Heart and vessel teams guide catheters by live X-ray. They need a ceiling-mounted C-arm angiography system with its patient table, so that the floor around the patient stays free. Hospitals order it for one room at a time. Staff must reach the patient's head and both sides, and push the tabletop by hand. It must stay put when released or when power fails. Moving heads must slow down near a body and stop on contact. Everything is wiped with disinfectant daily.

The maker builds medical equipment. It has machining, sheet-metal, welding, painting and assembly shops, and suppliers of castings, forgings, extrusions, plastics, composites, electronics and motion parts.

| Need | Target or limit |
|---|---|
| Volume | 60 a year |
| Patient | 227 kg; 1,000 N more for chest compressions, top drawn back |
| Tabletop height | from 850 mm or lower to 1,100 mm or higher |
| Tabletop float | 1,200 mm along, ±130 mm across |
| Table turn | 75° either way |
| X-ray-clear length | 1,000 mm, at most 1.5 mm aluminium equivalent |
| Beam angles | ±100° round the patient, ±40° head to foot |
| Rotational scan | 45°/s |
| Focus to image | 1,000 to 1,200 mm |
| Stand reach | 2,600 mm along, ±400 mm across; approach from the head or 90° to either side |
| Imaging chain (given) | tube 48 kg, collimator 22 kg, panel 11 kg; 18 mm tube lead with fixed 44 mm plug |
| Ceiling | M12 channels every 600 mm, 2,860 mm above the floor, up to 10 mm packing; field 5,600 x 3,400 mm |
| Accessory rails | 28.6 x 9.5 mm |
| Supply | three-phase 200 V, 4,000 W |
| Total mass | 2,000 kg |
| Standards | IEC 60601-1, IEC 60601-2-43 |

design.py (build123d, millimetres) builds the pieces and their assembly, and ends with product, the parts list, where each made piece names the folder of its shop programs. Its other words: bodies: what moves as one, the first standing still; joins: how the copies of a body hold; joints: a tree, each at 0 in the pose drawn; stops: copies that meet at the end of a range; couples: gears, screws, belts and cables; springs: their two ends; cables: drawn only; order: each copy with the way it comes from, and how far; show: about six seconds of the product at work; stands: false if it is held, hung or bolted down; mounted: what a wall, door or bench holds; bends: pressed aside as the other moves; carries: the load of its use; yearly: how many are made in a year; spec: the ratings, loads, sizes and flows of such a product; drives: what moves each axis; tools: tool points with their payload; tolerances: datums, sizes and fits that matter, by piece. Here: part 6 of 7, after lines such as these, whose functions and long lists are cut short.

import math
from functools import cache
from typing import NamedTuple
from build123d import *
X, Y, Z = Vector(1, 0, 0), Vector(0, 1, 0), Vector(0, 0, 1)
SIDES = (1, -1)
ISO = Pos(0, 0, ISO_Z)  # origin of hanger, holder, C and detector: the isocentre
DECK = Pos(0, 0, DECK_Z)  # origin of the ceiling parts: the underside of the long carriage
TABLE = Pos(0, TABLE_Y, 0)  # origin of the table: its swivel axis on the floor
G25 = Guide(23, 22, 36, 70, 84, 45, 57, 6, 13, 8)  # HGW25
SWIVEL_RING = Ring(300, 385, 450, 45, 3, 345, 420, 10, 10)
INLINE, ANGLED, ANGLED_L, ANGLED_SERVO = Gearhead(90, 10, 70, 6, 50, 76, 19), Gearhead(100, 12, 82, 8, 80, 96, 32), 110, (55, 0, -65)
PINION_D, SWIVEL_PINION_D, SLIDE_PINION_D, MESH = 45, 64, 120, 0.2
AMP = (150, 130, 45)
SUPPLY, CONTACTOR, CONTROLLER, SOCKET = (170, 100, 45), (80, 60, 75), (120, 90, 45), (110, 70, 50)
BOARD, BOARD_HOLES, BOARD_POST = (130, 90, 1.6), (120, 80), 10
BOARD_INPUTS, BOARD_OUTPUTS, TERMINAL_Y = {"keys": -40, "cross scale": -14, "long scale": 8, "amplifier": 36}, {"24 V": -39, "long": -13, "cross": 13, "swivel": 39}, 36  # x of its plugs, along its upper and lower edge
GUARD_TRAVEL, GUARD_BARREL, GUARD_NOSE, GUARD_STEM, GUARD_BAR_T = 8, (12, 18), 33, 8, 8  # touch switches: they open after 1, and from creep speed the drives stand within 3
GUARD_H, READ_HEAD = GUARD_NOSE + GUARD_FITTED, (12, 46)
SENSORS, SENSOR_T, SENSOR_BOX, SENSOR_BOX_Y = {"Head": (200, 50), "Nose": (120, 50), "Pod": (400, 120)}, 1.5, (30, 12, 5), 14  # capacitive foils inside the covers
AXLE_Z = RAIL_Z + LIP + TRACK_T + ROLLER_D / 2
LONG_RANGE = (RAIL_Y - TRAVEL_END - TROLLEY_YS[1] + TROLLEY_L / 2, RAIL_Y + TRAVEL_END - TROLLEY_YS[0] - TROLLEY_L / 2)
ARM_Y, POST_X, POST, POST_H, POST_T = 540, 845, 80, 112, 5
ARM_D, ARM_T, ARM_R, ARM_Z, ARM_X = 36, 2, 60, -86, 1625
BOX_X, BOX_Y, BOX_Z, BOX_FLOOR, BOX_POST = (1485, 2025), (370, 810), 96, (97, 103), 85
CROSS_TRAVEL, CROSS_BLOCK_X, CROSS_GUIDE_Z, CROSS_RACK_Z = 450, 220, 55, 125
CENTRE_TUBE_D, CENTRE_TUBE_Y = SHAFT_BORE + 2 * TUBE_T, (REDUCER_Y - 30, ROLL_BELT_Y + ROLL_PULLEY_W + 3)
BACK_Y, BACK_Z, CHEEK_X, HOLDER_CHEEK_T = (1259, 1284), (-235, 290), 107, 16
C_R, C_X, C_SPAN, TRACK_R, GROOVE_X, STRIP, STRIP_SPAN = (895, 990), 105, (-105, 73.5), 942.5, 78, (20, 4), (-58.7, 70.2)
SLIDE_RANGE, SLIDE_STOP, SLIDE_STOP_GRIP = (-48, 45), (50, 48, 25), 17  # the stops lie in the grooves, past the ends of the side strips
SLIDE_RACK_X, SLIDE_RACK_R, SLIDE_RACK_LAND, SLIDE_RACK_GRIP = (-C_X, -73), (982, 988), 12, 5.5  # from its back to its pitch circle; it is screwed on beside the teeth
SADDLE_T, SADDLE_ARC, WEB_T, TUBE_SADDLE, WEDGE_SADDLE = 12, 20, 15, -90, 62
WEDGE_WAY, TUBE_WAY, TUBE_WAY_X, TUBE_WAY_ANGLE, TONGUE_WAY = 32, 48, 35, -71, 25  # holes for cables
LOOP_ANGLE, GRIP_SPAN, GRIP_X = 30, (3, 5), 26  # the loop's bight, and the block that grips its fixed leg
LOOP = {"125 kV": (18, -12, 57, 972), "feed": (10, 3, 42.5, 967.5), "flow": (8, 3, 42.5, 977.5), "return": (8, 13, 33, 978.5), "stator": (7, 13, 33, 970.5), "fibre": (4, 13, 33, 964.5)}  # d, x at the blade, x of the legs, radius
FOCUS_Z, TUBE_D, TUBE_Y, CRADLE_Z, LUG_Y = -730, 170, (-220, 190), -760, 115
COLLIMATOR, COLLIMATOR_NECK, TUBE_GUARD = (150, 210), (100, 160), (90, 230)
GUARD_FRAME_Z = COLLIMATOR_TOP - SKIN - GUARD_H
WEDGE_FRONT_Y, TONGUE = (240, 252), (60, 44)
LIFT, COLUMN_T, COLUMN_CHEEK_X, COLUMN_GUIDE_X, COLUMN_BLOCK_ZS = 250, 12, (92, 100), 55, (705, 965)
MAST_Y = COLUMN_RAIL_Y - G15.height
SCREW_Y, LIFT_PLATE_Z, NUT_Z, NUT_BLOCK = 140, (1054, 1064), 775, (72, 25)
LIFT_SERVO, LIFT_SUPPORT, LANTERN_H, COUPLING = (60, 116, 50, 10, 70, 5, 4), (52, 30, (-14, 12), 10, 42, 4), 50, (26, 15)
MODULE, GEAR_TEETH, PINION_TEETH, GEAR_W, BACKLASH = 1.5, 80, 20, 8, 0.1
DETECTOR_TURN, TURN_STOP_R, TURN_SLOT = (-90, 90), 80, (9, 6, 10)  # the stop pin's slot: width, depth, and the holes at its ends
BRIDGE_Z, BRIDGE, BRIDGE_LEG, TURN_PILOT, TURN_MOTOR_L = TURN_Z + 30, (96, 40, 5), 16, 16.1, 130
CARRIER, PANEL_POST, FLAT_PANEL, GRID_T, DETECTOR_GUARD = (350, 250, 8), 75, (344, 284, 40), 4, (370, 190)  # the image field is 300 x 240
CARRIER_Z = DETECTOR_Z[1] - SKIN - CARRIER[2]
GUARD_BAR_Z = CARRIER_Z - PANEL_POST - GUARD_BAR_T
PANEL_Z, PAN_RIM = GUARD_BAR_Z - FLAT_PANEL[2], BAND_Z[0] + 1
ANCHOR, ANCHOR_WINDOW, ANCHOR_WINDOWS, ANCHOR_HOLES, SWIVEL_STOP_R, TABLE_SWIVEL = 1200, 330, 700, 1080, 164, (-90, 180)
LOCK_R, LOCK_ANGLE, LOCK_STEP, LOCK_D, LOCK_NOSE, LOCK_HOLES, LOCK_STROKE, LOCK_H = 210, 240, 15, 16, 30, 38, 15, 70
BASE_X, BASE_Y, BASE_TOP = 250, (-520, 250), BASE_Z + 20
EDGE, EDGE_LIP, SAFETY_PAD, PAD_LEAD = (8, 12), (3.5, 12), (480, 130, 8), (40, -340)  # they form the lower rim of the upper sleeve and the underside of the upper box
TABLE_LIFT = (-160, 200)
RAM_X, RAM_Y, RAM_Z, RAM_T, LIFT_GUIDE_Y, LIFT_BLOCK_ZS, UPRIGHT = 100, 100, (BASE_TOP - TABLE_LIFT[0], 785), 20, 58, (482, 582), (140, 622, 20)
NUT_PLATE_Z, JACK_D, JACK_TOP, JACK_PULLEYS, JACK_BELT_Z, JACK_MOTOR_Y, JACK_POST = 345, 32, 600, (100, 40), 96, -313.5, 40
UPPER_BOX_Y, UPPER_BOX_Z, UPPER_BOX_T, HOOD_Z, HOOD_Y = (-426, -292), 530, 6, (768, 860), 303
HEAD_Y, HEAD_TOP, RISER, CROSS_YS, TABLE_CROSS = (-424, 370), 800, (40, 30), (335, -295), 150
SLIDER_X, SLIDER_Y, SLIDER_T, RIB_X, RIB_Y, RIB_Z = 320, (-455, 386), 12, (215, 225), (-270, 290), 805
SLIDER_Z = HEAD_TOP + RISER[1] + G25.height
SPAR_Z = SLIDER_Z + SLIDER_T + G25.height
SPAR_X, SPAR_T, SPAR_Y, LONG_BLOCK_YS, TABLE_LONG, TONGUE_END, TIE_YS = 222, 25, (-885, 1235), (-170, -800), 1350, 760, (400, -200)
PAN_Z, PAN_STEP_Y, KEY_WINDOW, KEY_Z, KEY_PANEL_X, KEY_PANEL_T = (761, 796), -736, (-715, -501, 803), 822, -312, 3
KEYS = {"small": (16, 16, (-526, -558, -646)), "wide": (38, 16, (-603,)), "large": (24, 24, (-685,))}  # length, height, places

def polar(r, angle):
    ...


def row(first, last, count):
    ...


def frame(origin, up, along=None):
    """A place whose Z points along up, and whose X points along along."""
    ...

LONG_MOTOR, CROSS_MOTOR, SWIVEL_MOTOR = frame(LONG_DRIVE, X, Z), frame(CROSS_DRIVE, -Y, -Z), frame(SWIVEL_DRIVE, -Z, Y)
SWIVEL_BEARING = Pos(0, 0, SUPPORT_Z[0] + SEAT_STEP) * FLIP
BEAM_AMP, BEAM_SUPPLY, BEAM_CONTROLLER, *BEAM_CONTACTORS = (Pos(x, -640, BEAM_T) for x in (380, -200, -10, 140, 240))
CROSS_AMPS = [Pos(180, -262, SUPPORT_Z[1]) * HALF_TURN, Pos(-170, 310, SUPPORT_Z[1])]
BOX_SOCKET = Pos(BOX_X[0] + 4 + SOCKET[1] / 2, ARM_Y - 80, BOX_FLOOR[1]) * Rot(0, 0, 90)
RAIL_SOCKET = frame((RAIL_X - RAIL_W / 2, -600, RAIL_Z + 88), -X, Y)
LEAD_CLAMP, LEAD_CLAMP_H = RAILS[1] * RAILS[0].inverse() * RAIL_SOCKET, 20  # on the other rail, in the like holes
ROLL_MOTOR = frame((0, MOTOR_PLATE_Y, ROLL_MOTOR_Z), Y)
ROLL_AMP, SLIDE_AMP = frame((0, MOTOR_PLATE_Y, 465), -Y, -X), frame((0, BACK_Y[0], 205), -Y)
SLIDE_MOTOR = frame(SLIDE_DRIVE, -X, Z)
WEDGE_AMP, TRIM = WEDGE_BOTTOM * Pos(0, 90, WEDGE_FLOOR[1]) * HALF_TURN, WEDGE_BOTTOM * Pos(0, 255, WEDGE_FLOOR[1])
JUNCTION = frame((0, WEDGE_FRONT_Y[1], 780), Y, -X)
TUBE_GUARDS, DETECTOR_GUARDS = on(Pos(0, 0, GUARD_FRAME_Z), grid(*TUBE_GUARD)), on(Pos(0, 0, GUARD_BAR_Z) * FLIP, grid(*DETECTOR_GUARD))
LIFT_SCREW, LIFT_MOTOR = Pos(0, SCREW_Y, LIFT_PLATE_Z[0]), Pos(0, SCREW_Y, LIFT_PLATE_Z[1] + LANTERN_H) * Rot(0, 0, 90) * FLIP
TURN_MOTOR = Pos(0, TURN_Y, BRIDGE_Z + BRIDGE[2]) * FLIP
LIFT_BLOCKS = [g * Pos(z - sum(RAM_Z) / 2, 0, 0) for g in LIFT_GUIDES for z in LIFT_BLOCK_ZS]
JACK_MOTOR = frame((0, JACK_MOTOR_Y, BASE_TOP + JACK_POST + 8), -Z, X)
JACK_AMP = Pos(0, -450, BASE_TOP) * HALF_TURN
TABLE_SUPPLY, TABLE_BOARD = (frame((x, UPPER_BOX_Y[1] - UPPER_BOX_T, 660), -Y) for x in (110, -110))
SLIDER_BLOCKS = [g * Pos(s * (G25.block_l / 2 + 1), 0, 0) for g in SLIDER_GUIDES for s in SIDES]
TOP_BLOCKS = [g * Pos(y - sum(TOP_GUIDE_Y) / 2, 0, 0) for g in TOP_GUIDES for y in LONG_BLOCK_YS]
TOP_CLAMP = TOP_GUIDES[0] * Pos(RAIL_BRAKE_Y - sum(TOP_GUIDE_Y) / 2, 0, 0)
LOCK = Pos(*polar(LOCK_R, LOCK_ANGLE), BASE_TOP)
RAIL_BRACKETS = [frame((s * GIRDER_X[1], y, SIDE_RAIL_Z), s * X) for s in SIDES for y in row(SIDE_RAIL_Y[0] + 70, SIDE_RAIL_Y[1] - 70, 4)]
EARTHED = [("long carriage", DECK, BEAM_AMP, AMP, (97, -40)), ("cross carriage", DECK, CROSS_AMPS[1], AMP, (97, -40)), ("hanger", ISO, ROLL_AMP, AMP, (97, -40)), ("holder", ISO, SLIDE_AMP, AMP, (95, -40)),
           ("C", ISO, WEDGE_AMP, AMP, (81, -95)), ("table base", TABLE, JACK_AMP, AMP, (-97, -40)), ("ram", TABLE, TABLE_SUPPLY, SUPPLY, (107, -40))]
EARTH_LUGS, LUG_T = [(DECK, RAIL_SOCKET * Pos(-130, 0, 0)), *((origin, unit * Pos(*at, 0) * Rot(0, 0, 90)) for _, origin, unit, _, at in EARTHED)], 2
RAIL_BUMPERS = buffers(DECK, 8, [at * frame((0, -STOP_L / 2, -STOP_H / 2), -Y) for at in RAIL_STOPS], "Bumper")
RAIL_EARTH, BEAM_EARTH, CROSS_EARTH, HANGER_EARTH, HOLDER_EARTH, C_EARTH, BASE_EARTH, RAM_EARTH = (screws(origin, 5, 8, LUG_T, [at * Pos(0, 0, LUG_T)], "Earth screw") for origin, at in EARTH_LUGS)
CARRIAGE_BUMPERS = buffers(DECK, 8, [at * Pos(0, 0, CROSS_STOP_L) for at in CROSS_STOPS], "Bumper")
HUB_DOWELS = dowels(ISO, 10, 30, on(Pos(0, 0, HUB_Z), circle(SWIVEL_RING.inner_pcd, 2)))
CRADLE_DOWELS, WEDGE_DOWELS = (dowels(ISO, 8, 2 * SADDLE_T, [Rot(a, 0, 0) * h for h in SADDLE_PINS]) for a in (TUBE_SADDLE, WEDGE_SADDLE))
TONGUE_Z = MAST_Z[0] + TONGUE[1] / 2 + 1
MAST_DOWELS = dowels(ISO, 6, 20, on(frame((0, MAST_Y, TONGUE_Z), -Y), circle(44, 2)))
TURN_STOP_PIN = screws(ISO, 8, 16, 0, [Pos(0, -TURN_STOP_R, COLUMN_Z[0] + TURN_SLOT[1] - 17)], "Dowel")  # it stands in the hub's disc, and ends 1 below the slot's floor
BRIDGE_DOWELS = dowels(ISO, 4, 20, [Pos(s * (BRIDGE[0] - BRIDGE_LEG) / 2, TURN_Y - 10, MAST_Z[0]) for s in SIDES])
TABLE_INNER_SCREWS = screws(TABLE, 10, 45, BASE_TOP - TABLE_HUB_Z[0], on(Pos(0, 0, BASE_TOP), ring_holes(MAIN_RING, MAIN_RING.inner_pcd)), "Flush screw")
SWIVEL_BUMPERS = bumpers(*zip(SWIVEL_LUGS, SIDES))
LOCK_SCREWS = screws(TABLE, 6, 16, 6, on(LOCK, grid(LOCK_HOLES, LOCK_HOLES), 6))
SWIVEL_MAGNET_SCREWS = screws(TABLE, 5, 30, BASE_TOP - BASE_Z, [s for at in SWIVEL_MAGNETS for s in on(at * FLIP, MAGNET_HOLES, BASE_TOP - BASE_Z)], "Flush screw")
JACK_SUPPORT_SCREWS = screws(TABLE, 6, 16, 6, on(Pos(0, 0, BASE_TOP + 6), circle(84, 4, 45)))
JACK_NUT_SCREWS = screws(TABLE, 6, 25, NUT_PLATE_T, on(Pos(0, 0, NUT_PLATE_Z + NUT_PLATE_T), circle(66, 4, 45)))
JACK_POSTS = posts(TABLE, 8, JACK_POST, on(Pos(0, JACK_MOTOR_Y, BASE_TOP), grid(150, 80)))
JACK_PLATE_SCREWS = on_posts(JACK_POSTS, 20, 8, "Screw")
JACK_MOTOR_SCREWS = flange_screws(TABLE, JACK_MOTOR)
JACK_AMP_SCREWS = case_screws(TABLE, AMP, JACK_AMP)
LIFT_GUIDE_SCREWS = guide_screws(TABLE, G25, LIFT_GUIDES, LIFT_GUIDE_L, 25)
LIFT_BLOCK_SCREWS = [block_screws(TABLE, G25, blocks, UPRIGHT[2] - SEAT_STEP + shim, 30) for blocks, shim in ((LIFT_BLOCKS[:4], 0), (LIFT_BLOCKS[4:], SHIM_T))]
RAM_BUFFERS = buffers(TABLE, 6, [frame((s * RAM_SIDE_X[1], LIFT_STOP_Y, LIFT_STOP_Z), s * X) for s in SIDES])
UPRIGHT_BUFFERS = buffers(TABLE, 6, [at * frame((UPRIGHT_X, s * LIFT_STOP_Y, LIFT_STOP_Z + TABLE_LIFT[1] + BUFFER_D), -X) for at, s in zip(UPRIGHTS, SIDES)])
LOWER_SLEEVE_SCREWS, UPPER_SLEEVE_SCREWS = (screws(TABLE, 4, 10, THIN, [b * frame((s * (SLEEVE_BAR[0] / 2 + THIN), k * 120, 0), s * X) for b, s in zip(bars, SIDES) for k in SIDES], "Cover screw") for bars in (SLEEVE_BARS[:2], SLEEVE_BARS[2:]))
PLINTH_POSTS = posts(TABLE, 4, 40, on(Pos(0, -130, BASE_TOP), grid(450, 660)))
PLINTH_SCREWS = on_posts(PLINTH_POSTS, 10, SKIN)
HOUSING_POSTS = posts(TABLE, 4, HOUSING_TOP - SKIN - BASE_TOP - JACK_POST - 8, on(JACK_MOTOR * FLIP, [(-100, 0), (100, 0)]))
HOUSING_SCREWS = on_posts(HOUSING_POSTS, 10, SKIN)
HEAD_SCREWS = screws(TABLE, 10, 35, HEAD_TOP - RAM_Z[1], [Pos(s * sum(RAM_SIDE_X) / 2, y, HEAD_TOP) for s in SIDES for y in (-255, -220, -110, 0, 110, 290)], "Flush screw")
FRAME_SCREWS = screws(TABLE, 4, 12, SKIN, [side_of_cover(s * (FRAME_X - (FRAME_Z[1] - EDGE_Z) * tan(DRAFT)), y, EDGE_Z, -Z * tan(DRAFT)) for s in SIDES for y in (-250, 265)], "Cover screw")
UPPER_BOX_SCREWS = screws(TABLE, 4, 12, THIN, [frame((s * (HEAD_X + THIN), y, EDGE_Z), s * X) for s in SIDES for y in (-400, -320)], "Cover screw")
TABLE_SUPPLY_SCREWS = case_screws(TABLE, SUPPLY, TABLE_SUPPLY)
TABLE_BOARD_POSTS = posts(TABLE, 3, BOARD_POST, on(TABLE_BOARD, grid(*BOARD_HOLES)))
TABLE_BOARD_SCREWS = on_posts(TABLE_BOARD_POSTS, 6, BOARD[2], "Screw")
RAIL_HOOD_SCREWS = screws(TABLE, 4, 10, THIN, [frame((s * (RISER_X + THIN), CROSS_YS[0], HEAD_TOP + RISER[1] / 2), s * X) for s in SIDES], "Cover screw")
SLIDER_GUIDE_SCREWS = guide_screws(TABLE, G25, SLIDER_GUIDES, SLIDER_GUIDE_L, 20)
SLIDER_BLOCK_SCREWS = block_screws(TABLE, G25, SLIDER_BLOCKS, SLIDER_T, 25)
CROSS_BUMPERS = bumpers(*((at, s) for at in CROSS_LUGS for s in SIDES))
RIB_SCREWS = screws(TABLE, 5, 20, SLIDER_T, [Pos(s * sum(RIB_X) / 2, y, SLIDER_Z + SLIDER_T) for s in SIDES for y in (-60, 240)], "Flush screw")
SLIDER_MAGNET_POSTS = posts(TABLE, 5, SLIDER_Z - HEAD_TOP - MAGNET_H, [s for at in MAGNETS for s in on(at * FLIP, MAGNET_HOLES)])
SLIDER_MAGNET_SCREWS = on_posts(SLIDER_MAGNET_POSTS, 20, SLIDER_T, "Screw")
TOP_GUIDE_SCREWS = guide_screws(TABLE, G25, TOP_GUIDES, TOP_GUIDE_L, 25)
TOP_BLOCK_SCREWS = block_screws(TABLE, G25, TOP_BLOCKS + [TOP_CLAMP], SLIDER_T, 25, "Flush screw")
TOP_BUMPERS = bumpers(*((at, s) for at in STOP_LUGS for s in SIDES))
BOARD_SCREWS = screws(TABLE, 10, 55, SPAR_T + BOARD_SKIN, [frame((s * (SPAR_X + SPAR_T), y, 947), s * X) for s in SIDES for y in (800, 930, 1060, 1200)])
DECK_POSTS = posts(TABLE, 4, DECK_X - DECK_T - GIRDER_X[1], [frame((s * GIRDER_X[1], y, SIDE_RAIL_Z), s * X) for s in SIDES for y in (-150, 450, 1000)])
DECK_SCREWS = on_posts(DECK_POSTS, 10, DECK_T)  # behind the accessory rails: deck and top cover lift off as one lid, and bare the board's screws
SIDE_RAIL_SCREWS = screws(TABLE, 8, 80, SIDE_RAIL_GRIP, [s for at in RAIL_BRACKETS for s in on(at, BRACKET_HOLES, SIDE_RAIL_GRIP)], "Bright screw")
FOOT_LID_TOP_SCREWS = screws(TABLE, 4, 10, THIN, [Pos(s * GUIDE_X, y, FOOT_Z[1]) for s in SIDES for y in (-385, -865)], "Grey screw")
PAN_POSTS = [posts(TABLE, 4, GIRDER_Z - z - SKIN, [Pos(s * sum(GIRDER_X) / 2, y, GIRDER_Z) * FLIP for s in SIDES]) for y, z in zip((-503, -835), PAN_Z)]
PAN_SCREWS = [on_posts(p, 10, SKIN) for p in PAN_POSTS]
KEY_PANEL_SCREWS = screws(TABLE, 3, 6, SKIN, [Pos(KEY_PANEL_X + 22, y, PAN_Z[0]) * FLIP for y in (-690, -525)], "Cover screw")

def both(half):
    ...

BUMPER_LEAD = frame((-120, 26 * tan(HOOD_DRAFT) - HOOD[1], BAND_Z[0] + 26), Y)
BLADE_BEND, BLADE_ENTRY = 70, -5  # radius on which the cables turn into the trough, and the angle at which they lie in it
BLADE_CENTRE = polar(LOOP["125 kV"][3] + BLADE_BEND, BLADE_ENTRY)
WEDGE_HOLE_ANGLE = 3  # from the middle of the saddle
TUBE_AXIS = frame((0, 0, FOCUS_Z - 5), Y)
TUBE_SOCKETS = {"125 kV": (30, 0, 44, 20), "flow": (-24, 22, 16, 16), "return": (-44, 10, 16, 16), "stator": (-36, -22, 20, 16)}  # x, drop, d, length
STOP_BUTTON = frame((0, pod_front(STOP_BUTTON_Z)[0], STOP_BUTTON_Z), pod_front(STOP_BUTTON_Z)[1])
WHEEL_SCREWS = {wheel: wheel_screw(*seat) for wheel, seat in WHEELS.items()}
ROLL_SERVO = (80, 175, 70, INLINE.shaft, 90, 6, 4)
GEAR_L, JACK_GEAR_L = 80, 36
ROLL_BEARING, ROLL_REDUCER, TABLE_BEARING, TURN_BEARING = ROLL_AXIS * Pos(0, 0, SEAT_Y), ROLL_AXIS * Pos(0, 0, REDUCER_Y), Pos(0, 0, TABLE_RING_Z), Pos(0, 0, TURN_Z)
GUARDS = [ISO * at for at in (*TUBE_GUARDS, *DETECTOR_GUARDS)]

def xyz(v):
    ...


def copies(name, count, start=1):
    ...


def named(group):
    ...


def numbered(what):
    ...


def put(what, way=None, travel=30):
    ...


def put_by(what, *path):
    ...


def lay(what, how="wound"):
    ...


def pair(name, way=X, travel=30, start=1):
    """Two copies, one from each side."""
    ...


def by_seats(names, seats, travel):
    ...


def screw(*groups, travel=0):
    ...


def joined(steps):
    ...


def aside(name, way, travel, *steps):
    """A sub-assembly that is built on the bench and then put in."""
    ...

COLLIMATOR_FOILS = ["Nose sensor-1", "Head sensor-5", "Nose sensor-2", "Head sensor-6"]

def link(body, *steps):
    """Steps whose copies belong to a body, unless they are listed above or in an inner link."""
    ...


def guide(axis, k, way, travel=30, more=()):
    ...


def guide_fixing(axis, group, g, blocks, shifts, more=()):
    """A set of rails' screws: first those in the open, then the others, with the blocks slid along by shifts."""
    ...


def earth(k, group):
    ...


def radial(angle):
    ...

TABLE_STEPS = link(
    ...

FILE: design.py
    link("table base",
         put("Table hub", Z),
         aside("table base", Z, 50, put("Table base"), put([*copies("Upright", 2), *copies("Sleeve bar", 2)], Z), put(copies("Stop lug", 2, 5), -Z), screw(SWIVEL_BUMPERS), put(copies("Brake magnet", 2, 3), -Z), screw(SWIVEL_MAGNET_SCREWS),
               put(["Jack support", "Jack support sleeve"], Z, 50), screw(JACK_SUPPORT_SCREWS), put("Jack pulley", Z), put(["Jack screw", "Jack nut"], Z, 90), put("Jack lock nut", -Z, 12), screw(WHEEL_SCREWS["Jack pulley"], travel=40)),
         screw(TABLE_INNER_SCREWS), put(["Lock body", "Lock bolt"], Z, 75), screw(LOCK_SCREWS), put("Swivel read head", Z, 60), screw(JACK_POSTS),
         aside("jack drive", Z, 60, put("Jack motor plate"), put(["Jack gearmotor", "Jack motor shaft"], Z, 40), screw(JACK_MOTOR_SCREWS), put("Jack motor pulley", -Z), screw(WHEEL_SCREWS["Jack motor pulley"], travel=12)), lay("Jack belt"), screw(JACK_PLATE_SCREWS),
         put("Servo amplifier-7", Z), screw(JACK_AMP_SCREWS, HOUSING_POSTS, PLINTH_POSTS), earth(7, BASE_EARTH), put("Plinth", Z, 650),
         link("ram", aside("ram", Z, 400, put("Nut plate"), put("Ram side", X), put("Ram side left", -X), put(copies("Ram web", 2), Z), *(guide("Lift", k, X * SIDES[(k - 1) // 2]) for k in range(1, 5)),
                           guide_fixing("Lift", LIFT_GUIDE_SCREWS, G25, LIFT_BLOCKS, [-200]), screw(RAM_BUFFERS)), screw(JACK_NUT_SCREWS)),
         put(copies("Guide shim", 4, 3), Z, 200), screw(*LIFT_BLOCK_SCREWS), *(put_by(name, -7 * s * X, 120 * Y) for name, s in zip(named(UPRIGHT_BUFFERS), SIDES)),
         *(put_by(f"Lower sleeve-{k}", 50 * Z, 200 * s * X) for k, s in enumerate(SIDES, 1)), [{**step, "aside": {"Plinth-1": xyz(100 * Z)}} for step in screw(LOWER_SLEEVE_SCREWS)], screw(PLINTH_SCREWS), put("Motor housing", Z, 260), screw(HOUSING_SCREWS)),
    link("ram",
         aside("table head", Z, 300, put("Head plate"), put([*copies("Riser", 2), "Backstop"], Z), put(copies("Stop lug", 2, 3), Z), put([*copies("Sleeve bar", 2, 3), "Upper box front"], -Z)), screw(HEAD_SCREWS), pair("Upper sleeve", X, 210), screw(UPPER_SLEEVE_SCREWS), lay("Safety edge"),
         put("Power supply-2", -Y), screw(TABLE_SUPPLY_SCREWS), earth(8, RAM_EARTH), lay(["Box grommet", "Ram grommet"]), screw(TABLE_BOARD_POSTS), put("Brake board", -Y, 10), screw(TABLE_BOARD_SCREWS),
         put("Upper box", -Y, 150), screw(UPPER_BOX_SCREWS), put("Safety pad", -Z), put("Frame cover", Y, 700), screw(FRAME_SCREWS),
         put("Rail hood", Y, 100), screw(RAIL_HOOD_SCREWS), guide("Slider", 1, Z), guide("Slider", 2, Z), guide_fixing("Slider", SLIDER_GUIDE_SCREWS, G25, SLIDER_BLOCKS, [145, -145]), put("Cross read head", Z), screw(CROSS_BUMPERS)),
    link("slider",
         aside("slider", Z, 80, put("Slider plate"), put(copies("Slider beam", 2), Z), put(copies("Stop lug", 2), Z), put(copies("Striker", 2), -Z), screw(TOP_BUMPERS), put(copies("Slider rib", 2), -Z), screw(RIB_SCREWS), lay("Slider grommet"),
               *(aside(f"cross brake {k}", -Z, 30, put(f"Brake magnet-{k}"), put(named(SLIDER_MAGNET_POSTS)[2 * k - 2:2 * k], Z)) for k in (1, 2)), screw(SLIDER_MAGNET_SCREWS),
               link("top", aside("top frame", Z, 80, put("Spar-1"), put(copies("Spar tie", 4), -X), put("Spar-2", -X), pair("Spar strip"), pair("Girder"), guide("Top", 1, -Z, more=["Rail brake"]), guide("Top", 2, -Z),
                                 guide_fixing("Top", TOP_GUIDE_SCREWS, G25, [*TOP_BLOCKS, TOP_CLAMP], [300], ["Rail brake-1"]), put("Long read head", -Z))),
               screw(TOP_BLOCK_SCREWS)), screw(SLIDER_BLOCK_SCREWS, travel=100)),
    link("top",
         put("Foot box lid", Z, 150), screw(FOOT_LID_TOP_SCREWS), aside("board", Z, 80, put("Board core"), pair("Board insert"), lay("Patient board", "poured")), screw(BOARD_SCREWS, DECK_POSTS),
         aside("top lid", Z, 100, put("Deck"), put("Top cover", Z, 100)), screw(DECK_SCREWS, travel=20),
         by_seats(copies("Rail bracket", len(RAIL_BRACKETS)), RAIL_BRACKETS, 60), pair("Accessory rail"), screw(SIDE_RAIL_SCREWS), screw(*PAN_POSTS),
         aside("foot box pan", -Z, 110, put("Foot box pan"), put("Key panel", Z, 110), screw(KEY_PANEL_SCREWS), put([*copies("Small key", 3), "Wide key", "Large key"], -X)), screw(*PAN_SCREWS)))


def joins(how, one, *others):
    return [[a, b, how] for a in numbered(one) for b in numbered(others)]


JOINS = [
    *joined(joins("glue", f"Rail-{k}", *copies("Rail track", 2, 2 * k - 1)) for k in (1, 2)),
    *joins("weld", ["Drive side plate", "Plain side plate"], "Foot beam", "Head beam"), *joins("weld", copies("Side tube", 2), "Foot beam", "Head beam"),
    *joins("weld", "Drive side plate", "Cross stop-1", *copies("Trolley foot", 2)), *joins("weld", "Plain side plate", "Cross stop-2", *copies("Trolley foot", 2, 3)),
    *joined(joins("weld", f"Trolley plate-{k}", f"Trolley foot-{k}") + joins("press", f"Trolley plate-{k}", *copies("Axle", 2, 2 * k - 1)) for k in range(1, 5)),

    *joins("weld", "Foot beam", "Rail pad-1", "Rack pad"), *joins("weld", "Head beam", "Rail pad-2"),
    *joins("weld", "Arm post", "Head beam", "Post cap", "Arm tube", "Arm rod"), *joins("weld", "Post cap", "Arm stub"), *joins("press", "Arm rod", "Rod plug"), *joins("press", "Arm stub", "Stub plug"), *joins("weld", "Arm tube", "Arm flange"),
    *joins("weld", "Support plate", "Drive cheek", "Plain cheek", *copies("Cross side", 2)), *joins("weld", copies("Cross side", 2), "Drive cheek", "Plain cheek"),
    *joins("press", "Hanger", "Roll seal", *named(HUB_DOWELS)), *joins("glue", "Centre tube", "Roll shaft", "Tube grommet"), *joins("weld", "Holder back", "Slide drive plate"),
    *joins("glue", "C beam", *copies("Side strip", 2), *copies("Inner track", 2), *copies("Outer track", 2), "Slot seal", "Cable grip"),
    *joins("press", "C beam", *named(CRADLE_DOWELS), *named(WEDGE_DOWELS)), *joins("press", "Tongue", *named(MAST_DOWELS)), *joins("press", "Column foot", *named(BRIDGE_DOWELS)), *joins("press", "Detector hub", *named(TURN_STOP_PIN)),
    *joins("weld", "Saddle-1", *copies("Cradle web", 2)), *joins("weld", ["Wedge web", "Wedge web left"], "Saddle-2", "Wedge front"), *joins("weld", "Wedge front", "Tongue"),
    *joins("glue", "Detector hood", "Contact bumper", *copies("Long keypad", 2), *copies("Short keypad", 2)),  # the slots for their tails are not drawn
    *joins("glue", "Detector hood", *copies("Head sensor", 4)), *joins("glue", "Collimator cover", *COLLIMATOR_FOILS), *joins("glue", "Tube cover right", "Pod sensor-1"), *joins("glue", "Tube cover left", "Pod sensor-2"),
    *joins("glue", "Safety edge", *copies("Upper sleeve", 2)), *joins("glue", "Upper box", "Safety pad"),
    *joins("weld", "Table base", *copies("Upright", 2), *copies("Sleeve bar", 2)), *joins("weld", ["Ram side", "Ram side left"], "Nut plate", *copies("Ram web", 2)),
    *joins("weld", "Head plate", *copies("Riser", 2), *copies("Sleeve bar", 2, 3), "Upper box front"), *joins("weld", "Slider plate", *copies("Slider beam", 2)), *joins("weld", copies("Spar", 2), *copies("Spar tie", 4)),
    *joined(joins("weld", f"Spar strip-{k}", f"Spar-{k}", f"Girder-{k}") + joins("weld", f"Slider beam-{k}", f"Stop lug-{k}") for k in (1, 2)),
    *joins("weld", "Slider plate", *copies("Striker", 2)), *joins("weld", "Head plate", "Backstop", *copies("Stop lug", 2, 3)), *joins("weld", "Table base", *copies("Stop lug", 2, 5)), *joins("press", "Anchor plate", "Stop pin"),
    *joins("glue", "Patient board", "Board core", *copies("Board insert", 2)), *joins("glue", "Floor pan", "Swivel scale"),
    *joins("glue", "Deck", "Top cover"), *joins("clamp", "Key panel", *copies("Small key", 3), "Wide key", "Large key"),
    *joins("glue", "Foot lid", *copies("Lid grommet", 2)), *joins("glue", "Head lid", "Lid grommet-3"), *joins("glue", "Cross lid", "Cross grommet"),
    *joins("glue", "Upper box front", "Box grommet"), *joins("glue", "Head plate", "Ram grommet"), *joins("glue", "Slider plate", "Slider grommet"),
    *joins("glue", "Turn motor shaft", "Turn pinion"),  # retaining compound; the key carries the torque
    *joins("press", "Ball screw", "Ball screw support sleeve"), *joins("press", "Jack screw", "Jack support sleeve"),  # each screw has its shoulder on the sleeve; the ball screw's lock nut is not drawn
]


# ---------------------------------------------------------------- axes

def joint(name, kind, on_body, moves, place, axis, reach=None, **more):
    return {"name": name, "type": kind, "on": on_body, "moves": moves, "at": xyz(place.position), "axis": xyz(axis), **({"range": list(reach)} if reach else {}), **more}


def rotor(name, on_body, place, axis):
    return joint(name, "hinge", on_body, name, place, axis)


def stops(name, reach, *meetings):
    return [{"joint": name, "at": at, "between": numbered(meeting)} for at, meeting in zip(reach, meetings)]


def geared(follows, drive, ratio, *between, **more):
    return {"follows": follows, "drive": drive, **({"ratio": round(ratio, 4)} if ratio else {}), "between": numbered(between), **more}


def motor(name, axis, kind, rated, peak, speed):
    return {"joint": name, "by": numbered([f"{axis} {kind}", f"{axis} motor shaft"]), "rated": rated, "peak": peak, "speed": speed, "brake": True}


CROSS_RANGE, SLIDER_RANGE, TOP_RANGE, DETECTOR_RANGE, GUARD_RANGE = both(CROSS_TRAVEL), both(TABLE_CROSS), (-TABLE_LONG, 0), (-LIFT, 0), (0, GUARD_TRAVEL)
JOINTS = [
    joint("long travel", "slide", "building", "long carriage", DECK * Pos(0, 0, AXLE_Z), Y, LONG_RANGE),
    joint("cross travel", "slide", "long carriage", "cross carriage", DECK * Pos(0, 0, CROSS_GUIDE_Z), X, CROSS_RANGE),
    joint("swivel", "hinge", "cross carriage", "hanger", DECK * SWIVEL_BEARING, Z, both(135)),
    joint("roll", "hinge", "hanger", "holder", ISO * ROLL_BEARING, Y, (-120, 180)),  # beyond 140 the controller first runs the detector in, so that the column clears the floor
    joint("slide", "hinge", "holder", "C", ISO, X, SLIDE_RANGE),
    joint("detector lift", "slide", "C", "column", ISO * Pos(0, MAST_Y, NUT_Z), Z, DETECTOR_RANGE),
    joint("detector turn", "hinge", "column", "detector", ISO * TURN_BEARING, Z, DETECTOR_TURN),
    joint("tube guard", "slide", "C", "tube guard", ISO * Pos(0, 0, GUARD_FRAME_Z), -Z, GUARD_RANGE),
    joint("detector guard", "slide", "detector", "detector guard", ISO * Pos(0, 0, GUARD_BAR_Z), Z, GUARD_RANGE),
    joint("table swivel", "hinge", "building", "table base", TABLE * TABLE_BEARING, Z, TABLE_SWIVEL, holds_by=["Lock bolt-1", "Anchor plate-1"], after={"swivel lock": LOCK_STROKE}),  # Brake magnet-3 and -4 hold it without play, and between the bolt's holes
    joint("swivel lock", "slide", "table base", "lock bolt", TABLE * LOCK, Z, (0, LOCK_STROKE)),
    joint("table lift", "slide", "table base", "ram", TABLE * Pos(0, 0, NUT_PLATE_Z), Z, TABLE_LIFT),
    joint("table cross", "slide", "ram", "slider", TABLE * Pos(0, 0, SLIDER_Z), X, SLIDER_RANGE, holds_by=["Brake magnet-1", "Head plate-1"]),  # and by Brake magnet-2 beside it
    joint("table long", "slide", "slider", "top", TABLE * Pos(0, sum(LONG_BLOCK_YS) / 2, SPAR_Z), Y, TOP_RANGE, holds_by=["Rail brake-1", "Top guide rail-1"]),
    rotor("long pinion", "long carriage", DECK * LONG_MOTOR, X), rotor("cross pinion", "cross carriage", DECK * CROSS_MOTOR, Y), rotor("swivel pinion", "cross carriage", DECK * SWIVEL_MOTOR, Z),
    rotor("reducer input", "hanger", ISO * ROLL_REDUCER, Y), rotor("roll rotor", "hanger", ISO * ROLL_MOTOR, Y), rotor("slide pinion", "holder", ISO * SLIDE_MOTOR, X),
    rotor("ball screw", "column", ISO * LIFT_SCREW, Z), rotor("turn pinion", "column", ISO * TURN_MOTOR, Z),
    rotor("jack screw", "table base", TABLE * Pos(0, 0, BASE_TOP), Z), rotor("jack rotor", "table base", TABLE * JACK_MOTOR, Z),
]
STOPS = [
    *stops("long travel", LONG_RANGE, *([f"Trolley plate-{k + 1}", named(RAIL_BUMPERS)[k]] for k in (1, 0))),
    *stops("cross travel", CROSS_RANGE, *([f"Cross side-{k + 1}", named(CARRIAGE_BUMPERS)[k]] for k in (1, 0))),
    *stops("slide", SLIDE_RANGE, ["Slide stop-3", "Side roller block-2"], ["Slide stop-1", "Side roller block-1"]),
    *stops("detector lift", DETECTOR_RANGE, ["Column roof", "Mast"], ["Column foot", "Mast"]),
    *stops("detector turn", DETECTOR_TURN, *[["Column foot", *named(TURN_STOP_PIN)]] * 2),
    *stops("table swivel", TABLE_SWIVEL, *([b, "Stop pin"] for b in named(SWIVEL_BUMPERS))),
    *stops("swivel lock", (0, LOCK_STROKE), *[["Lock bolt", "Lock body"]] * 2),
    *stops("table lift", TABLE_LIFT, ["Ram side", "Table base"], [named(RAM_BUFFERS)[0], named(UPRIGHT_BUFFERS)[0]]),
    *stops("table cross", SLIDER_RANGE, *zip(copies("Striker", 2), named(CROSS_BUMPERS))),
    *stops("table long", TOP_RANGE, *zip(copies("Spar tie", 2, 3), named(TOP_BUMPERS))),
    *joined(stops(name, GUARD_RANGE, *[[f"Guard plunger-{k}", f"Guard switch-{k}"]] * 2) for name, k in (("tube guard", 1), ("detector guard", 5))),
]
SPRINGS = [{"copy": f"Guard spring-{k + 1}", **{end: [body, xyz((at * Pos(0, 0, z)).position)] for end, body, z in zip(("from", "to"), (("C", "tube guard"), ("detector", "detector guard"))[k // 4], (GUARD_NOSE, GUARD_H))}} for k, at in enumerate(GUARDS)]
PINION_TURN = 360 / (math.pi * PINION_D)
COUPLES = [
    geared("long pinion", "long travel", PINION_TURN, "Long pinion", "Long rack", unit=True),
    geared("cross pinion", "cross travel", -PINION_TURN, "Cross pinion", "Cross rack", unit=True),
    geared("swivel pinion", "swivel", SWIVEL_RING.bore / SWIVEL_PINION_D, "Swivel pinion", "Swivel inner ring", unit=True),
    geared("reducer input", "roll", 119, "Reducer input", "Reducer output", unit=True),
    geared("roll rotor", "reducer input", None, "Roll motor pulley", "Reducer pulley", belt="Roll belt-1"),
    geared("slide pinion", "slide", -SLIDE_RACK_R[1] / (SLIDE_PINION_D / 2), "Slide pinion", "Slide rack", unit=True),
    geared("ball screw", "detector lift", 360 / 5, "Ball screw", "Ball nut", unit=True),
    geared("turn pinion", "detector turn", -GEAR_TEETH / PINION_TEETH, "Turn pinion", "Turn gear"),
    geared("jack screw", "table lift", -360 / 6, "Jack screw", "Jack nut", unit=True),
    geared("jack rotor", "jack screw", None, "Jack motor pulley", "Jack pulley", belt="Jack belt-1"),
]
# The amplifiers limit the two travels to what their racks bear, and the table lift to what its belt bears. The controller holds all motors together to 2500 W.
DRIVES = [
    motor("long travel", "Travel", "gearmotor", 800, 2000, 150), motor("cross travel", "Cross", "gearmotor", 800, 2000, 100), motor("swivel", "Swivel", "gearmotor", 500, 1200, 10),
    motor("roll", "Roll", "servomotor", 700, 1900, 50), motor("slide", "Slide", "gearmotor", 1300, 3000, 15), motor("detector lift", "Lift", "servomotor", 680, 1900, 80),
    motor("detector turn", "Turn", "gearmotor", 18, 40, 20), motor("table lift", "Jack", "gearmotor", 7900, 9000, 15),
]


# ---------------------------------------------------------------- cables

ORIGINS = {body: origin for origin, bodies in ((DECK, ("building", "long carriage", "cross carriage")), (ISO, ("hanger", "holder", "C", "tube guard", "column", "detector")), (TABLE, ("table base", "ram", "slider", "top"))) for body in bodies}


def via(body, *points):
    return [(body, ORIGINS[body].position + Vector(p), None) for p in points]


def straight(body, start, end):
    return [(body, at, Vector(end) - Vector(start)) for _, at, _ in via(body, start, end)]


def plug(body, place, at, out):
    """A cable's end: a point on a unit, and the way that its socket faces."""
    place = ORIGINS[body] * place
    return [(body, (place * Pos(at)).position, (place * Pos(out)).position - place.position)]


def port(body, place, size, k, aside=0):
    xs = row(26 - size[0] / 2, size[0] / 2 - 26, 3 if size[0] > 100 else 2)
    return plug(body, place, (xs[k] + aside, -size[1] / 2, size[2] / 2), -Y)


def rear(place, size, x):
    """A terminal of the switched 24 V, at the back of a unit in the long carriage."""
    return plug("long carriage", place, (x, size[1] / 2, size[2] / 2), Y)


def servo_plug(body, place, side, length, k):
    """k = 0: motor and brake; k = 1: encoder."""
    return plug(body, place, (0, side / 2 + 8, -length * (0.5, 0.92)[k]), Y)


AMP_IO = (12 - AMP[0] / 2, -20, 25)  # socket for safe torque off and the safety inputs


def terminal(name):
    """A plug on the table's brake board."""
    x, s = (BOARD_INPUTS[name], 1) if name in BOARD_INPUTS else (BOARD_OUTPUTS[name], -1)
    return plug("ram", TABLE_BOARD, (x, s * (TERMINAL_Y + 8), BOARD_POST + BOARD[2] + 4), s * Y)


def cable(d, *runs, finish="black rubber"):
    stations = joined(runs)
    ways = [stations[0][2], *(b[2] or (b[1] - a[1]).normalized() + (c[1] - b[1]).normalized() for a, b, c in zip(stations, stations[1:], stations[2:])), -stations[-1][2]]
    return {"d": d, "finish": finish, "through": [[body, xyz(at), xyz(way.normalized())] for (body, at, _), way in zip(stations, ways)]}


def bend(body, centre, u, v, *angles):
    """Points of an arc about centre, at angles from the radius u toward the radius v."""
    way = math.copysign(1, angles[-1] - angles[0])
    return [(body, ORIGINS[body].position + centre + u * c + v * s, (v * c - u * s) * way) for c, s in (polar(1, a) for a in angles)]


def along_arc(body, x, r, first_angle, last_angle, count):
    return bend(body, X * x, Y * r, Z * r, *row(first_angle, last_angle, count))


def backward(stations):
    return [(body, at, way and -way) for body, at, way in stations[::-1]]


def motor_leads(body, amp, servo, side, length, *ways):
    return [cable(d, port(body, amp, AMP, k + 1), via(body, *way), servo_plug(body, servo, side, length, k), finish=f"{colour} rubber") for k, (d, colour, way) in enumerate(zip((7, 5), ("orange", "green"), ways))]


def inline(place, gear_l=GEAR_L):
    return place * Pos(0, 0, -INLINE.thick - gear_l), 60, 150


def angled(place):
    return place * frame(ANGLED_SERVO, -X, Z), 58, 150


def from_the_box(socket, loop, x, y, lane):
    """Through the arm, the head beam and a slack loop to the cross carriage; (x, y) is its place in the arm."""
    y, rise, body = y + ARM_Y, POST_X - 15 - x, "long carriage"
    return (port(body, BOX_SOCKET, SOCKET, *socket) + via(body, *loop) + straight(body, (ARM_X + x, y, BOX_FLOOR[1] + 2), (ARM_X + x, y, 30))
            + bend(body, Vector(ARM_X - ARM_R, y, ARM_Z + ARM_R), X * (ARM_R + x), -Z * (ARM_R + x), 0, 45, 90) + bend(body, Vector(rise + 55, y, ARM_Z - x + 55), -Z * 55, -X * 55, 0, 45, 90)
            + bend(body, Vector(rise - 60, y, 10), X * 60, Z * 60, 0, 45) + via(body, (720, 535 + lane, 78), (570, 535 + lane, 98), (450, 535 + lane, 168), (60, 500 + lane, 170), (-300 - lane, 380, 170))
            + via("cross carriage", (-150, 200 - lane, 170), (-20, 100 - lane, 150)))


def through_the_roll(x, y):
    return straight("holder", (x, CENTRE_TUBE_Y[1] - 4, y), (x, BACK_Y[0], y))


def down_the_hanger(x, y, shift, z):
    """From above the support plate, through hub and hanger, round the motor plate and through the centre tube; (x, y) is its place in the bundle."""
    s = math.copysign(1, shift)
    return (via("cross carriage", (2 * x, 2 * y, 20), (2 * x, 2 * y, -30)) + via("hanger", (2 * x, 2 * y + 10, 1465), (shift / 2, 110, 1400)) + along_arc("hanger", shift, 1410, 78, 24, 5)
            + via("hanger", (s * 138, 1385, z + 190), (s * 141, 1465, z + 95), (s * 134, 1540, z + 35), (s * 45 + x, 1598, z * 0.4 + y)) + through_the_roll(x, y))


def round_the_loop(line):
    """Round the blade into the trough, up one side of it to the rolling bight, and down the other through the grip."""
    _, x, leg, r = LOOP[line]
    turn, centre = LOOP["125 kV"][3] + BLADE_BEND - r, Vector(x, *BLADE_CENTRE)
    return (via("holder", (x, 1135 + turn - BLADE_BEND, -75)) + bend("holder", centre, Y * turn, Z * turn, 310, 265, 220, 180 + BLADE_ENTRY) + along_arc("holder", -leg, r, 3, 16, 2)
            + bend("holder", radial(LOOP_ANGLE) * r, -X * leg, radial(LOOP_ANGLE + 90) * leg, 0, 45, 90) + bend("C", radial(LOOP_ANGLE) * r, -X * leg, radial(LOOP_ANGLE + 90) * leg, 135, 180) + along_arc("C", leg, r, 16, -54, 6))


def out_of_the_c(x, r, turn, past):
    """From the radius r inward through a hole beside the tube, past its axis."""
    out, on_way = radial(TUBE_WAY_ANGLE), radial(TUBE_WAY_ANGLE - 90)
    return bend("C", X * x + out * (r - turn) + on_way * (past - turn), out * turn, on_way * turn, 0, 45, 90) + straight("C", *(X * x + out * (C_R[0] - v) + on_way * past for v in (0, 10)))[:1]


def tube_socket(line):
    x, drop, _, length = TUBE_SOCKETS[line]
    return plug("C", TUBE_AXIS, (x, drop, TUBE_Y[1] + length), Z)


def into_the_wedge(x, past):
    """Up the hollow C and inward through the wedge's saddle."""
    angle, r, turn = WEDGE_SADDLE + WEDGE_HOLE_ANGLE, 940, 32
    out, on_way = radial(angle), radial(angle + 90)
    return along_arc("C", 2 * x, r, -55, 55, 7) + bend("C", X * x + out * (r - turn) + on_way * (past - turn), out * turn, on_way * turn, 0, 45, 90) + straight("C", *(X * x + out * (C_R[0] - v) + on_way * past for v in (15, 25)))[:1]


def back_up_the_c(line, x, x_inside):
    """From the trough through a hole beside the tube, and back up inside the C."""
    outer, inner = X * x + radial(TUBE_WAY_ANGLE + 1) * LOOP[line][3], X * x_inside + radial(TUBE_WAY_ANGLE + 1) * 914
    return bend("C", (outer + inner) / 2, (outer - inner) / 2, radial(TUBE_WAY_ANGLE - 89) * (outer - inner).length / 2, 0, 45, 90, 135, 180)


def down_to_the_tube(x, past, x_hole, past_hole):
    return backward(into_the_wedge(x, past)) + out_of_the_c(x_hole, 935, 22, past_hole)


def up_the_column(angle):
    x, z = polar(7.5, angle)
    return straight("C", (x, WEDGE_FRONT_Y[1] + 4, TONGUE_Z + z), (x, MAST_Y - COLUMN_T, TONGUE_Z + z))


def down_the_hub(angle, lane):
    """The column's slack loop, and the bore of the detector's hub."""
    x, y = polar(6, angle)
    return (up_the_column(angle) + via("C", (-24 - lane / 2, 146, 700 + lane)) + via("column", (-76 + lane, 132, 768), (-78 + lane, 147, 867), (-71 + lane, 113, 893), (-66 + lane, 80, 865), (-64 + lane, 78, 765), (x - 18, y + 16, 728 - lane / 2))
            + straight("detector", (x, y, 692), (x, y, CARRIER_Z + 6)))


def junction(k, aside=0):
    return port("C", JUNCTION, SOCKET, k, aside)


def guard_plug(body, at, aside=0):
    return plug(body, at, (0, aside, -GUARD_BARREL[1]), -Z)


def guard_link(body, a, b, wide):
    """From one touch switch to the next, swinging wide of what lies between them."""
    run, middle = b.position - a.position, a.position + b.position
    off = Plane(a).z_dir * -(GUARD_BARREL[1] + 16) + Vector(middle.X, middle.Y).normalized() * wide
    return cable(3, guard_plug(body, a, 2), via(body, *(a.position + run.normalized() * v + off for v in (18, run.length / 2, run.length - 18))), guard_plug(body, b, -2), finish="yellow rubber")


def sensor_plug(body, at, end):
    """end +1 is the socket that points clockwise, seen from above."""
    return plug(body, at, (end * SENSOR_BOX[0] / 2, SENSOR_BOX_Y, SENSOR_T + SENSOR_BOX[2] / 2), end * X)


def sensor_chain(body, places, corner):
    """Round three corners of a cover; corner gives the points that lead round the one at +x, +y."""
    ways = [[(i * x, j * y, z) for x, y, z in corner[::i * j]] for i, j in ((1, 1), (-1, 1), (-1, -1))]
    return [cable(3, sensor_plug(body, places[k], -1), via(body, *way), sensor_plug(body, places[(k + 1) % 4], 1), finish="yellow rubber") for k, way in enumerate(ways, 1)]


def up_to_the_slider(x, y):
    return straight("ram", (3 * x, y + 12, RAM_Z[1] - 10), (3 * x, y + 12, HEAD_TOP)) + straight("slider", (x, y, SLIDER_Z - 4), (x, y, SLIDER_Z + SLIDER_T))[:1]


def down_to_the_base(x, z):
    """Through the upper box's grommet and down the pedestal, with slack for the lift."""
    return (straight("ram", (x, UPPER_BOX_Y[1] - 12, z), (x, -240, z)) + via("ram", (x - 10, -195, z - 35), (x - 22, -180, 560), (x - 24, -178, 300), (x - 48, -180 - x, 272), (x - 72, -180 - x, 300))
            + via("table base", (x - 72, -180 - x, 440), (x - 94, -180 - x, 466), (x - 116, -182 - x, 440)))


def sensor_socket(s):
    return plug("table base", JACK_AMP, (s * 25, 10 - AMP[1] / 2, 9), -Y)


def to_the_safety_inputs(k):
    """From the foot of the lift's slack loop, beside the belt, to the table's amplifier."""
    return (via("table base", (-98 + 6 * k, -160, 260), (-66, -166, 128 + 14 * k), (-51, -205, 102 + 10 * k), (-51, -250, 100 + 11 * k), (-56, -292, 96 + 8 * k), (-80, -314, 96 + 8 * k), (-100, -345, 96 + 8 * k), (-104, -420 - 14 * k, 100))
            + plug("table base", JACK_AMP, (AMP[0] / 2 - 12, 4 + 14 * k, 25), X))


def pad_plug(aside):
    return plug("ram", Pos(*PAD_LEAD, UPPER_BOX_Z), (aside, 0, 0), Z)


def key_plug(y, aside=0):
    return plug("top", Location(), (KEY_PANEL_X + 24, y + aside, KEY_Z), X)


def earth_wire(body, unit, size, at, lug):
    s = math.copysign(1, at[0])
    return cable(3, plug(body, unit, (s * (size[0] / 2 - 12), at[1] + 50, 20), s * X), plug(body, lug, (20, 0, 2.5), X), finish="green-yellow rubber")


KEY_YS, PANEL_TOP, LINE_FINISH = sorted(y for size in KEYS.values() for y in size[2]), PANEL_Z + FLAT_PANEL[2] + 35, {"flow": "blue rubber", "return": "red rubber", "stator": "black rubber"}
# Supply rails and what they feed
# 3 x 200 V, 15 A and earth, from the cabinet's 20 A breaker to Supply socket-1: trunk cable, Safety contactor-1 and -2 in series, then on from amplifier to amplifier with the field bus, 24 V and the safety loops:
#   Servo amplifier-1 long travel (400 W, 8 A peak), -2 cross travel (400 W), -3 swivel (200 W), -4 roll (1 kW, 19 A peak), -5 slide (400 W), -6 detector lift (200 W).
#   Each feeds motor and brake by the orange cable and reads the absolute encoder by the green one. The detector's turn has its 24 V drive in the gearmotor.
# Earth runs in every mains cable. Earth lug-1 bonds the rail, and -2 to -8 both carriages, hanger, holder, C, table base and ram, so that none relies on a bearing.
# 24 V, 16 A, from Power supply-1, which is fed ahead of the contactors: Safety controller-1 with the contactors' coils (0.6 A), amplifier logic (0.6 A each), brakes (0.5 A each) and Junction box-1.
#   That feeds, each with the field bus, the collimator (2 A), the turn gearmotor's logic and the flat panel (2 A) with its keypads, and the proximity sensors (0.2 A).
# Switched 24 V, 2 A peak, from Power supply-1 through the fourth poles of both contactors (red), and on its own cores of the trunk to Junction box-1: the turn gearmotor's power stage and brake, and nothing else.
#   That gearmotor's lead also brings it both channels of safe torque off.
# Safety loops, 24 V, two channels each, from Junction box-1 to Safety controller-1: both break contacts of Stop button-1; Guard switch-1 to -4 under the collimator's cover; -5 to -8 and the bumper on the detector;
#   and, on further cores of the same yellow leads, the proximity sensors in the detector's hood, the collimator's cover and both tube covers.
#   Within 100 of a body a sensor holds every axis to creep speed (5 degrees/s, 20 mm/s), and at 20 stops it; a torque that the model doesn't expect stops it too. Roll positions at 25 degrees/s, and spins at 50 only on a path that it has first run slowly.
#   From 50 degrees/s the roll (130 kg m2 with its rotors, 1400 Nm net, 20 ms to react) stops in 29 at the detector and 52 at the tube; from creep speed, on its brake alone, in 1.4 and 2.5, within the guards' 8.
#   A held keypad mutes the sensor under it, at creep speed. A guard stops every axis, and lets it only back away. Either stop button makes the controller switch every drive's torque off and drop both contactors, so that all brakes set.
#   It starts again only if the channels agree and both mirror contacts have closed. Its outputs go on through the cabinet to the safe-torque-off input of the table's amplifier.
#   Every axis moves only while its key at the console is held, for there are gaps that close on a hand.
# 125 kV with the filaments' cores: one unbroken lead from the generator to the tube's own receptacle, drawn from Lead clamp-1 on. It is laid first, with the covers off,
#   and its moulded plug of 44 passes straight through the cross lid, the support plate (110), the centre tube (59), the trough's slot and the hole beside the tube (48).
# From starter, cooler and image computer to Tube socket-1, and through the cable arm, which they fill to a fifth: the stator's lead with the thermal switch's cores, two coolant hoses, and the panel's fibre.
#   With the 125 kV lead and the feed they lie in the trough of the C as a rolling loop, whose bight travels half as far as the blade.
# Table, 3 x 200 V, 3 A and earth, from the cabinet's 6 A breaker by the floor conduit, with the field bus and the stop loops: Servo amplifier-7 (400 W) and Power supply-2. Its 24 V feeds Brake board-1 (fused 6.3 A),
#   whose plug to Servo amplifier-7 gives that its logic, the lift's brake, the swivel's read head and the bolt's switch (1.2 A), and which has a relay for each free axis:
#   one small key frees the rail brake (0.5 A) and Brake magnet-1 and -2 (0.35 A each), one the rail brake alone, and only the third the swivel's bolt (0.85 A) with Brake magnet-3 and -4.
#   The wide key, a rocker for up and down, the three read heads and the bolt's home switch go to Servo amplifier-7, which puts the table's place on the field bus for the stand's collision model.
#   The large key is the table's stop button: its two channels pass that amplifier's safety socket and lie in series with Stop button-1.
#   Safety edge-1 and Safety pad-1 guard the gaps over plinth and motor housing. They open a two-channel input of the amplifier, which stops the lift within 1 and lets it only rise.
CABLES = [
    cable(4, plug("building", RAIL_SOCKET, (-32, 0, 22), -X), plug("building", EARTH_LUGS[0][1], (20, 0, 2.5), X), finish="green-yellow rubber"),
    *(earth_wire(body, unit, size, at, lug) for (body, _, unit, size, at), (_, lug) in zip(EARTHED, EARTH_LUGS[1:])),
    cable(14, plug("building", RAIL_SOCKET, (0, 0, 34), Z), via("building", (728, -567, 183), (732, 486, 181)), via("long carriage", (633, 608, 170), (571, 437, 176), (560, -560, 170), (555, -700, 140), (490, -755, 70), (400, -762, 58), (200, -762, 50)), port("long carriage", BEAM_CONTACTORS[0], CONTACTOR, 0, 3)),
    cable(10, port("long carriage", BEAM_CONTACTORS[0], CONTACTOR, 1), via("long carriage", (165, -697, 43), (190, -708, 43), (215, -697, 43)), port("long carriage", BEAM_CONTACTORS[1], CONTACTOR, 0)),
    cable(10, port("long carriage", BEAM_CONTACTORS[1], CONTACTOR, 1), via("long carriage", (257, -712, 39), (268, -734, 35), (291, -743, 32), (316, -732, 29)), port("long carriage", BEAM_AMP, AMP, 0, -4)),
    cable(7, port("long carriage", BEAM_CONTACTORS[0], CONTACTOR, 0, -7), via("long carriage", (70, -735, 42), (-95, -742, 34)), port("long carriage", BEAM_SUPPLY, SUPPLY, 2)),
    cable(5, port("long carriage", BEAM_SUPPLY, SUPPLY, 1), via("long carriage", (-165, -724, 18), (-80, -720, 18)), port("long carriage", BEAM_CONTROLLER, CONTROLLER, 0), finish="red rubber"),
    cable(4, rear(BEAM_SUPPLY, SUPPLY, 0), via("long carriage", (-170, -562, 30), (95, -570, 42)), rear(BEAM_CONTACTORS[0], CONTACTOR, -12), finish="red rubber"),
    cable(4, rear(BEAM_CONTACTORS[0], CONTACTOR, 12), via("long carriage", (190, -578, 43)), rear(BEAM_CONTACTORS[1], CONTACTOR, -12), finish="red rubber"),
    cable(4, rear(BEAM_CONTACTORS[1], CONTACTOR, 12), via("long carriage", (268, -568, 40), (312, -545, 32)), rear(BEAM_AMP, AMP, -35), finish="red rubber"),
    *(cable(5, plug("long carriage", BEAM_CONTROLLER, (20, y, CONTROLLER[2]), Z), via("long carriage", (50, y - 640, 105), (at.position.X - 35, y - 640, 112)), plug("long carriage", at, (0, y, CONTACTOR[2]), Z), finish="yellow rubber") for at, y in zip(BEAM_CONTACTORS, (0, 18))),
    cable(6, port("long carriage", BEAM_CONTROLLER, CONTROLLER, 2), via("long carriage", (34, -712, 50), (60, -695, 95), (150, -665, 100), (262, -660, 98), (286, -660, 62)), plug("long carriage", BEAM_AMP, AMP_IO, -X), finish="yellow rubber"),
    *motor_leads("long carriage", BEAM_AMP, *inline(LONG_MOTOR), [(420, -745, 28), (640, -720, 45)], [(466, -734, 30), (600, -680, 45)]),
    cable(12, port("long carriage", BEAM_SUPPLY, SUPPLY, 0), via("long carriage", (-324, -751, 36), (-405, -640, 66), (-445, -535, 146), (-480, -400, 170), (-560, -100, 168), (-420, 10, 168)), via("cross carriage", (-160, -70, 168), (20, -80, 150), (150, -90, 70), (225, -130, 30)), port("cross carriage", CROSS_AMPS[0], AMP, 0)),
    cable(10, port("long carriage", BEAM_AMP, AMP, 0, 5), straight("long carriage", (285, -775, 20), (-195, -775, 20)), port("long carriage", BEAM_SUPPLY, SUPPLY, 0, 6)),
    *motor_leads("cross carriage", CROSS_AMPS[0], *inline(CROSS_MOTOR), [(140, -160, 45), (50, -180, 95)], [(100, -150, 30), (40, -125, 85)]),
    cable(10, port("cross carriage", CROSS_AMPS[0], AMP, 0, 5), via("cross carriage", (245, -60, 25), (200, 150, 30), (-20, 225, 110), (-180, 165, 115), (-240, 180, 45)), port("cross carriage", CROSS_AMPS[1], AMP, 0, -4)),
    *motor_leads("cross carriage", CROSS_AMPS[1], *angled(SWIVEL_MOTOR), [(-172, 200, 45), (-140, 175, 108), (-75, 150, 115), (-42, 132, 85)], [(-105, 222, 18), (-45, 215, 35)]),
    cable(10, port("cross carriage", CROSS_AMPS[1], AMP, 0, 5), via("cross carriage", (-225, 150, 70), (-170, 75, 122), (-70, 35, 115), (-42, 12, 40), (-40, 10, -30)), via("hanger", (-40, 20, 1465), (-60, 110, 1400)), along_arc("hanger", -110, 1410, 78, 30, 5), via("hanger", (-80, 1335, 545), (-22, 1401, 556), (37, 1455, 571)), port("hanger", ROLL_AMP, AMP, 0, -4)),
    *motor_leads("hanger", ROLL_AMP, ROLL_MOTOR, *ROLL_SERVO[:2], [(4, 1434, 569), (2, 1392, 518), (95, 1396, 411), (73, 1406, 259)], [(-49, 1440, 560), (-55, 1405, 490), (-60, 1375, 330), (-35, 1350, 265)]),
    cable(10, port("hanger", ROLL_AMP, AMP, 0, 5), via("hanger", (116, 1471, 595), (153, 1463, 476), (141, 1470, 330), (138, 1535, 215), (85, 1580, 115), (30, 1590, 45)), through_the_roll(10, 18), via("holder", (42, 1175, 49), (24, 1166, 93), (-36, 1228, 114)), port("holder", SLIDE_AMP, AMP, 0, 4)),
    *motor_leads("holder", SLIDE_AMP, *angled(SLIDE_MOTOR), [(0, 1215, 112), (-3, 1160, 118)], [(45, 1215, 115), (25, 1170, 140), (0, 1130, 190)]),
    cable(18, plug("building", LEAD_CLAMP, (-24, 0, LEAD_CLAMP_H), -X), straight("building", (-800, -640, 173), (-800, 480, 173)), via("long carriage", (-690, 595, 175), (-555, 560, 184), (-420, 430, 186), (-290, 290, 186)),
          via("cross carriage", (-150, 200, 180), (-20, 100, 150)), down_the_hanger(12, -10, 70, 20), round_the_loop("125 kV"), out_of_the_c(TUBE_WAY_X, LOOP["125 kV"][3], 47, 11.5), tube_socket("125 kV"), finish="grey rubber"),
    *(cable(LOOP[line][0], from_the_box(*box), down_the_hanger(*hanger), round_the_loop(line), out_of_the_c(x, LOOP[line][3], 28, past), tube_socket(line), finish=LINE_FINISH[line]) for line, box, hanger, x, past in (
        ("flow", ((1, -5), [(1600, 468, 138), (1615, 515, 142)], -5, -4.5, 17), (-16, -2, -55, 30), -28, 12),
        ("return", ((1, 5), [(1604, 478, 148), (1621, 522, 150)], -5, 4.5, 27), (-15, -14, -70, 60), -44, 12),
        ("stator", ((2, -5), [(1606, 492, 160), (1628, 526, 152)], 4, 4.5, 36), (-14, 10, -85, 90), -36, 0))),

    cable(4, from_the_box((2, 5), [(1610, 500, 128), (1634, 522, 126)], 4, -3, 43), down_the_hanger(-5, 19, -95, 115), round_the_loop("fibre"), back_up_the_c("fibre", -22, -10), into_the_wedge(-9, 4),
          via("C", (-14, 340, 745), (-10, 300, 702)), down_the_hub(180, 0), plug("detector", Location(), (-25, 0, PANEL_TOP), Z), finish="orange rubber"),
    cable(10, port("holder", SLIDE_AMP, AMP, 0, -4), via("holder", (-50, 1215, 95), (-20, 1172, 20)), round_the_loop("feed"), back_up_the_c("feed", -50, -18), into_the_wedge(4, -6), via("C", (9, 378, 765), (25, 425, 735), (44, 447, 695)), port("C", WEDGE_AMP, AMP, 0)),
    cable(7, port("C", WEDGE_AMP, AMP, 0, 6), via("C", (60, 432, 680), (64, 425, 712), (58, 385, 720), (45, 310, 708)), junction(0, -5)),
    cable(5, junction(1, -5), via("C", (12, 300, 720), (14, 345, 745)), down_to_the_tube(9, 7, 46, -10), via("C", (55, 250, -815), (62, 150, -835), (62, 0, -842), (25, -190, -835), (0, -255, -840)), plug("C", STOP_BUTTON, (0, 15, -24), Y), finish="yellow rubber"),
    cable(6, junction(1, 5), via("C", (-4, 300, 718), (0, 345, 745)), down_to_the_tube(0, 10, 34, -14), via("C", (-2, 262, -760), (-5, 235, -660), (-25, 165, -634), (-38, 116, -612), (-30, 128, -572)), plug("C", Location(), (-10, COLLIMATOR[1] / 2, -548), Y)),
    cable(3, junction(2, 6), via("C", (-32, 298, 724), (-16, 345, 752)), down_to_the_tube(-7, -6, 22, -8), via("C", (5, 268, -760), (12, 238, -665), (20, 145, -636), (38, 116, -590)), plug("C", TUBE_GUARDS[0], (-3, 0, -GUARD_BARREL[1]), -Z), finish="yellow rubber"),
    *(guard_link(body, places[a], places[b], wide) for body, places, wide, ring in (("C", TUBE_GUARDS, 36, (0, 1, 3, 2, 0)), ("detector", DETECTOR_GUARDS, 5, (0, 1, 3, 2))) for a, b in zip(ring, ring[1:])),
    *(cable(d, port("C", WEDGE_AMP, AMP, k + 1), via("C", (-9 - 40 * k, 436, 688), (-5 - 30 * k, 401, 712), (10 - 10 * k, 310, 698 - 6 * k)), up_the_column(-60 * k), via("C", (24 + 4 * k, 146, 707 - 10 * k)),
            via("column", (56 + 10 * k, 130, 796), (66 + 10 * k, 98, 959), (70 + 8 * k, 98, 1080), (70, 128, 1140 + 49 * k)), servo_plug("column", LIFT_MOTOR, *LIFT_SERVO[:2], k), finish=f"{colour} rubber") for k, (d, colour) in enumerate(((6, "orange"), (5, "green")))),
    cable(6, junction(0, 5), via("C", (18, 275, 716)), up_the_column(60), via("C", (24, 146, 714)), via("column", (48, 126, 745), (52, 108, 810), (38, 96, 872), (8, 80, 868)), plug("column", TURN_MOTOR, (0, 0, -TURN_MOTOR_L), -Z), finish="orange rubber"),
    cable(6, junction(2, -6), via("C", (-17, 275, 718)), down_the_hub(120, 8), plug("detector", Location(), (0, 20, PANEL_TOP), Z)),
    cable(3, junction(2), via("C", (-22, 276, 706)), down_the_hub(240, 15), via("detector", (20, -20, 620), (150, -85, 612)), guard_plug("detector", DETECTOR_GUARDS[0], -2), finish="yellow rubber"),
    cable(3, guard_plug("detector", DETECTOR_GUARDS[2], 2), via("detector", (-176, -96, 600), (-140, -104, 590), (-122, -128, 564)), plug("detector", BUMPER_LEAD, (0, 0, 0), Z), finish="yellow rubber"),
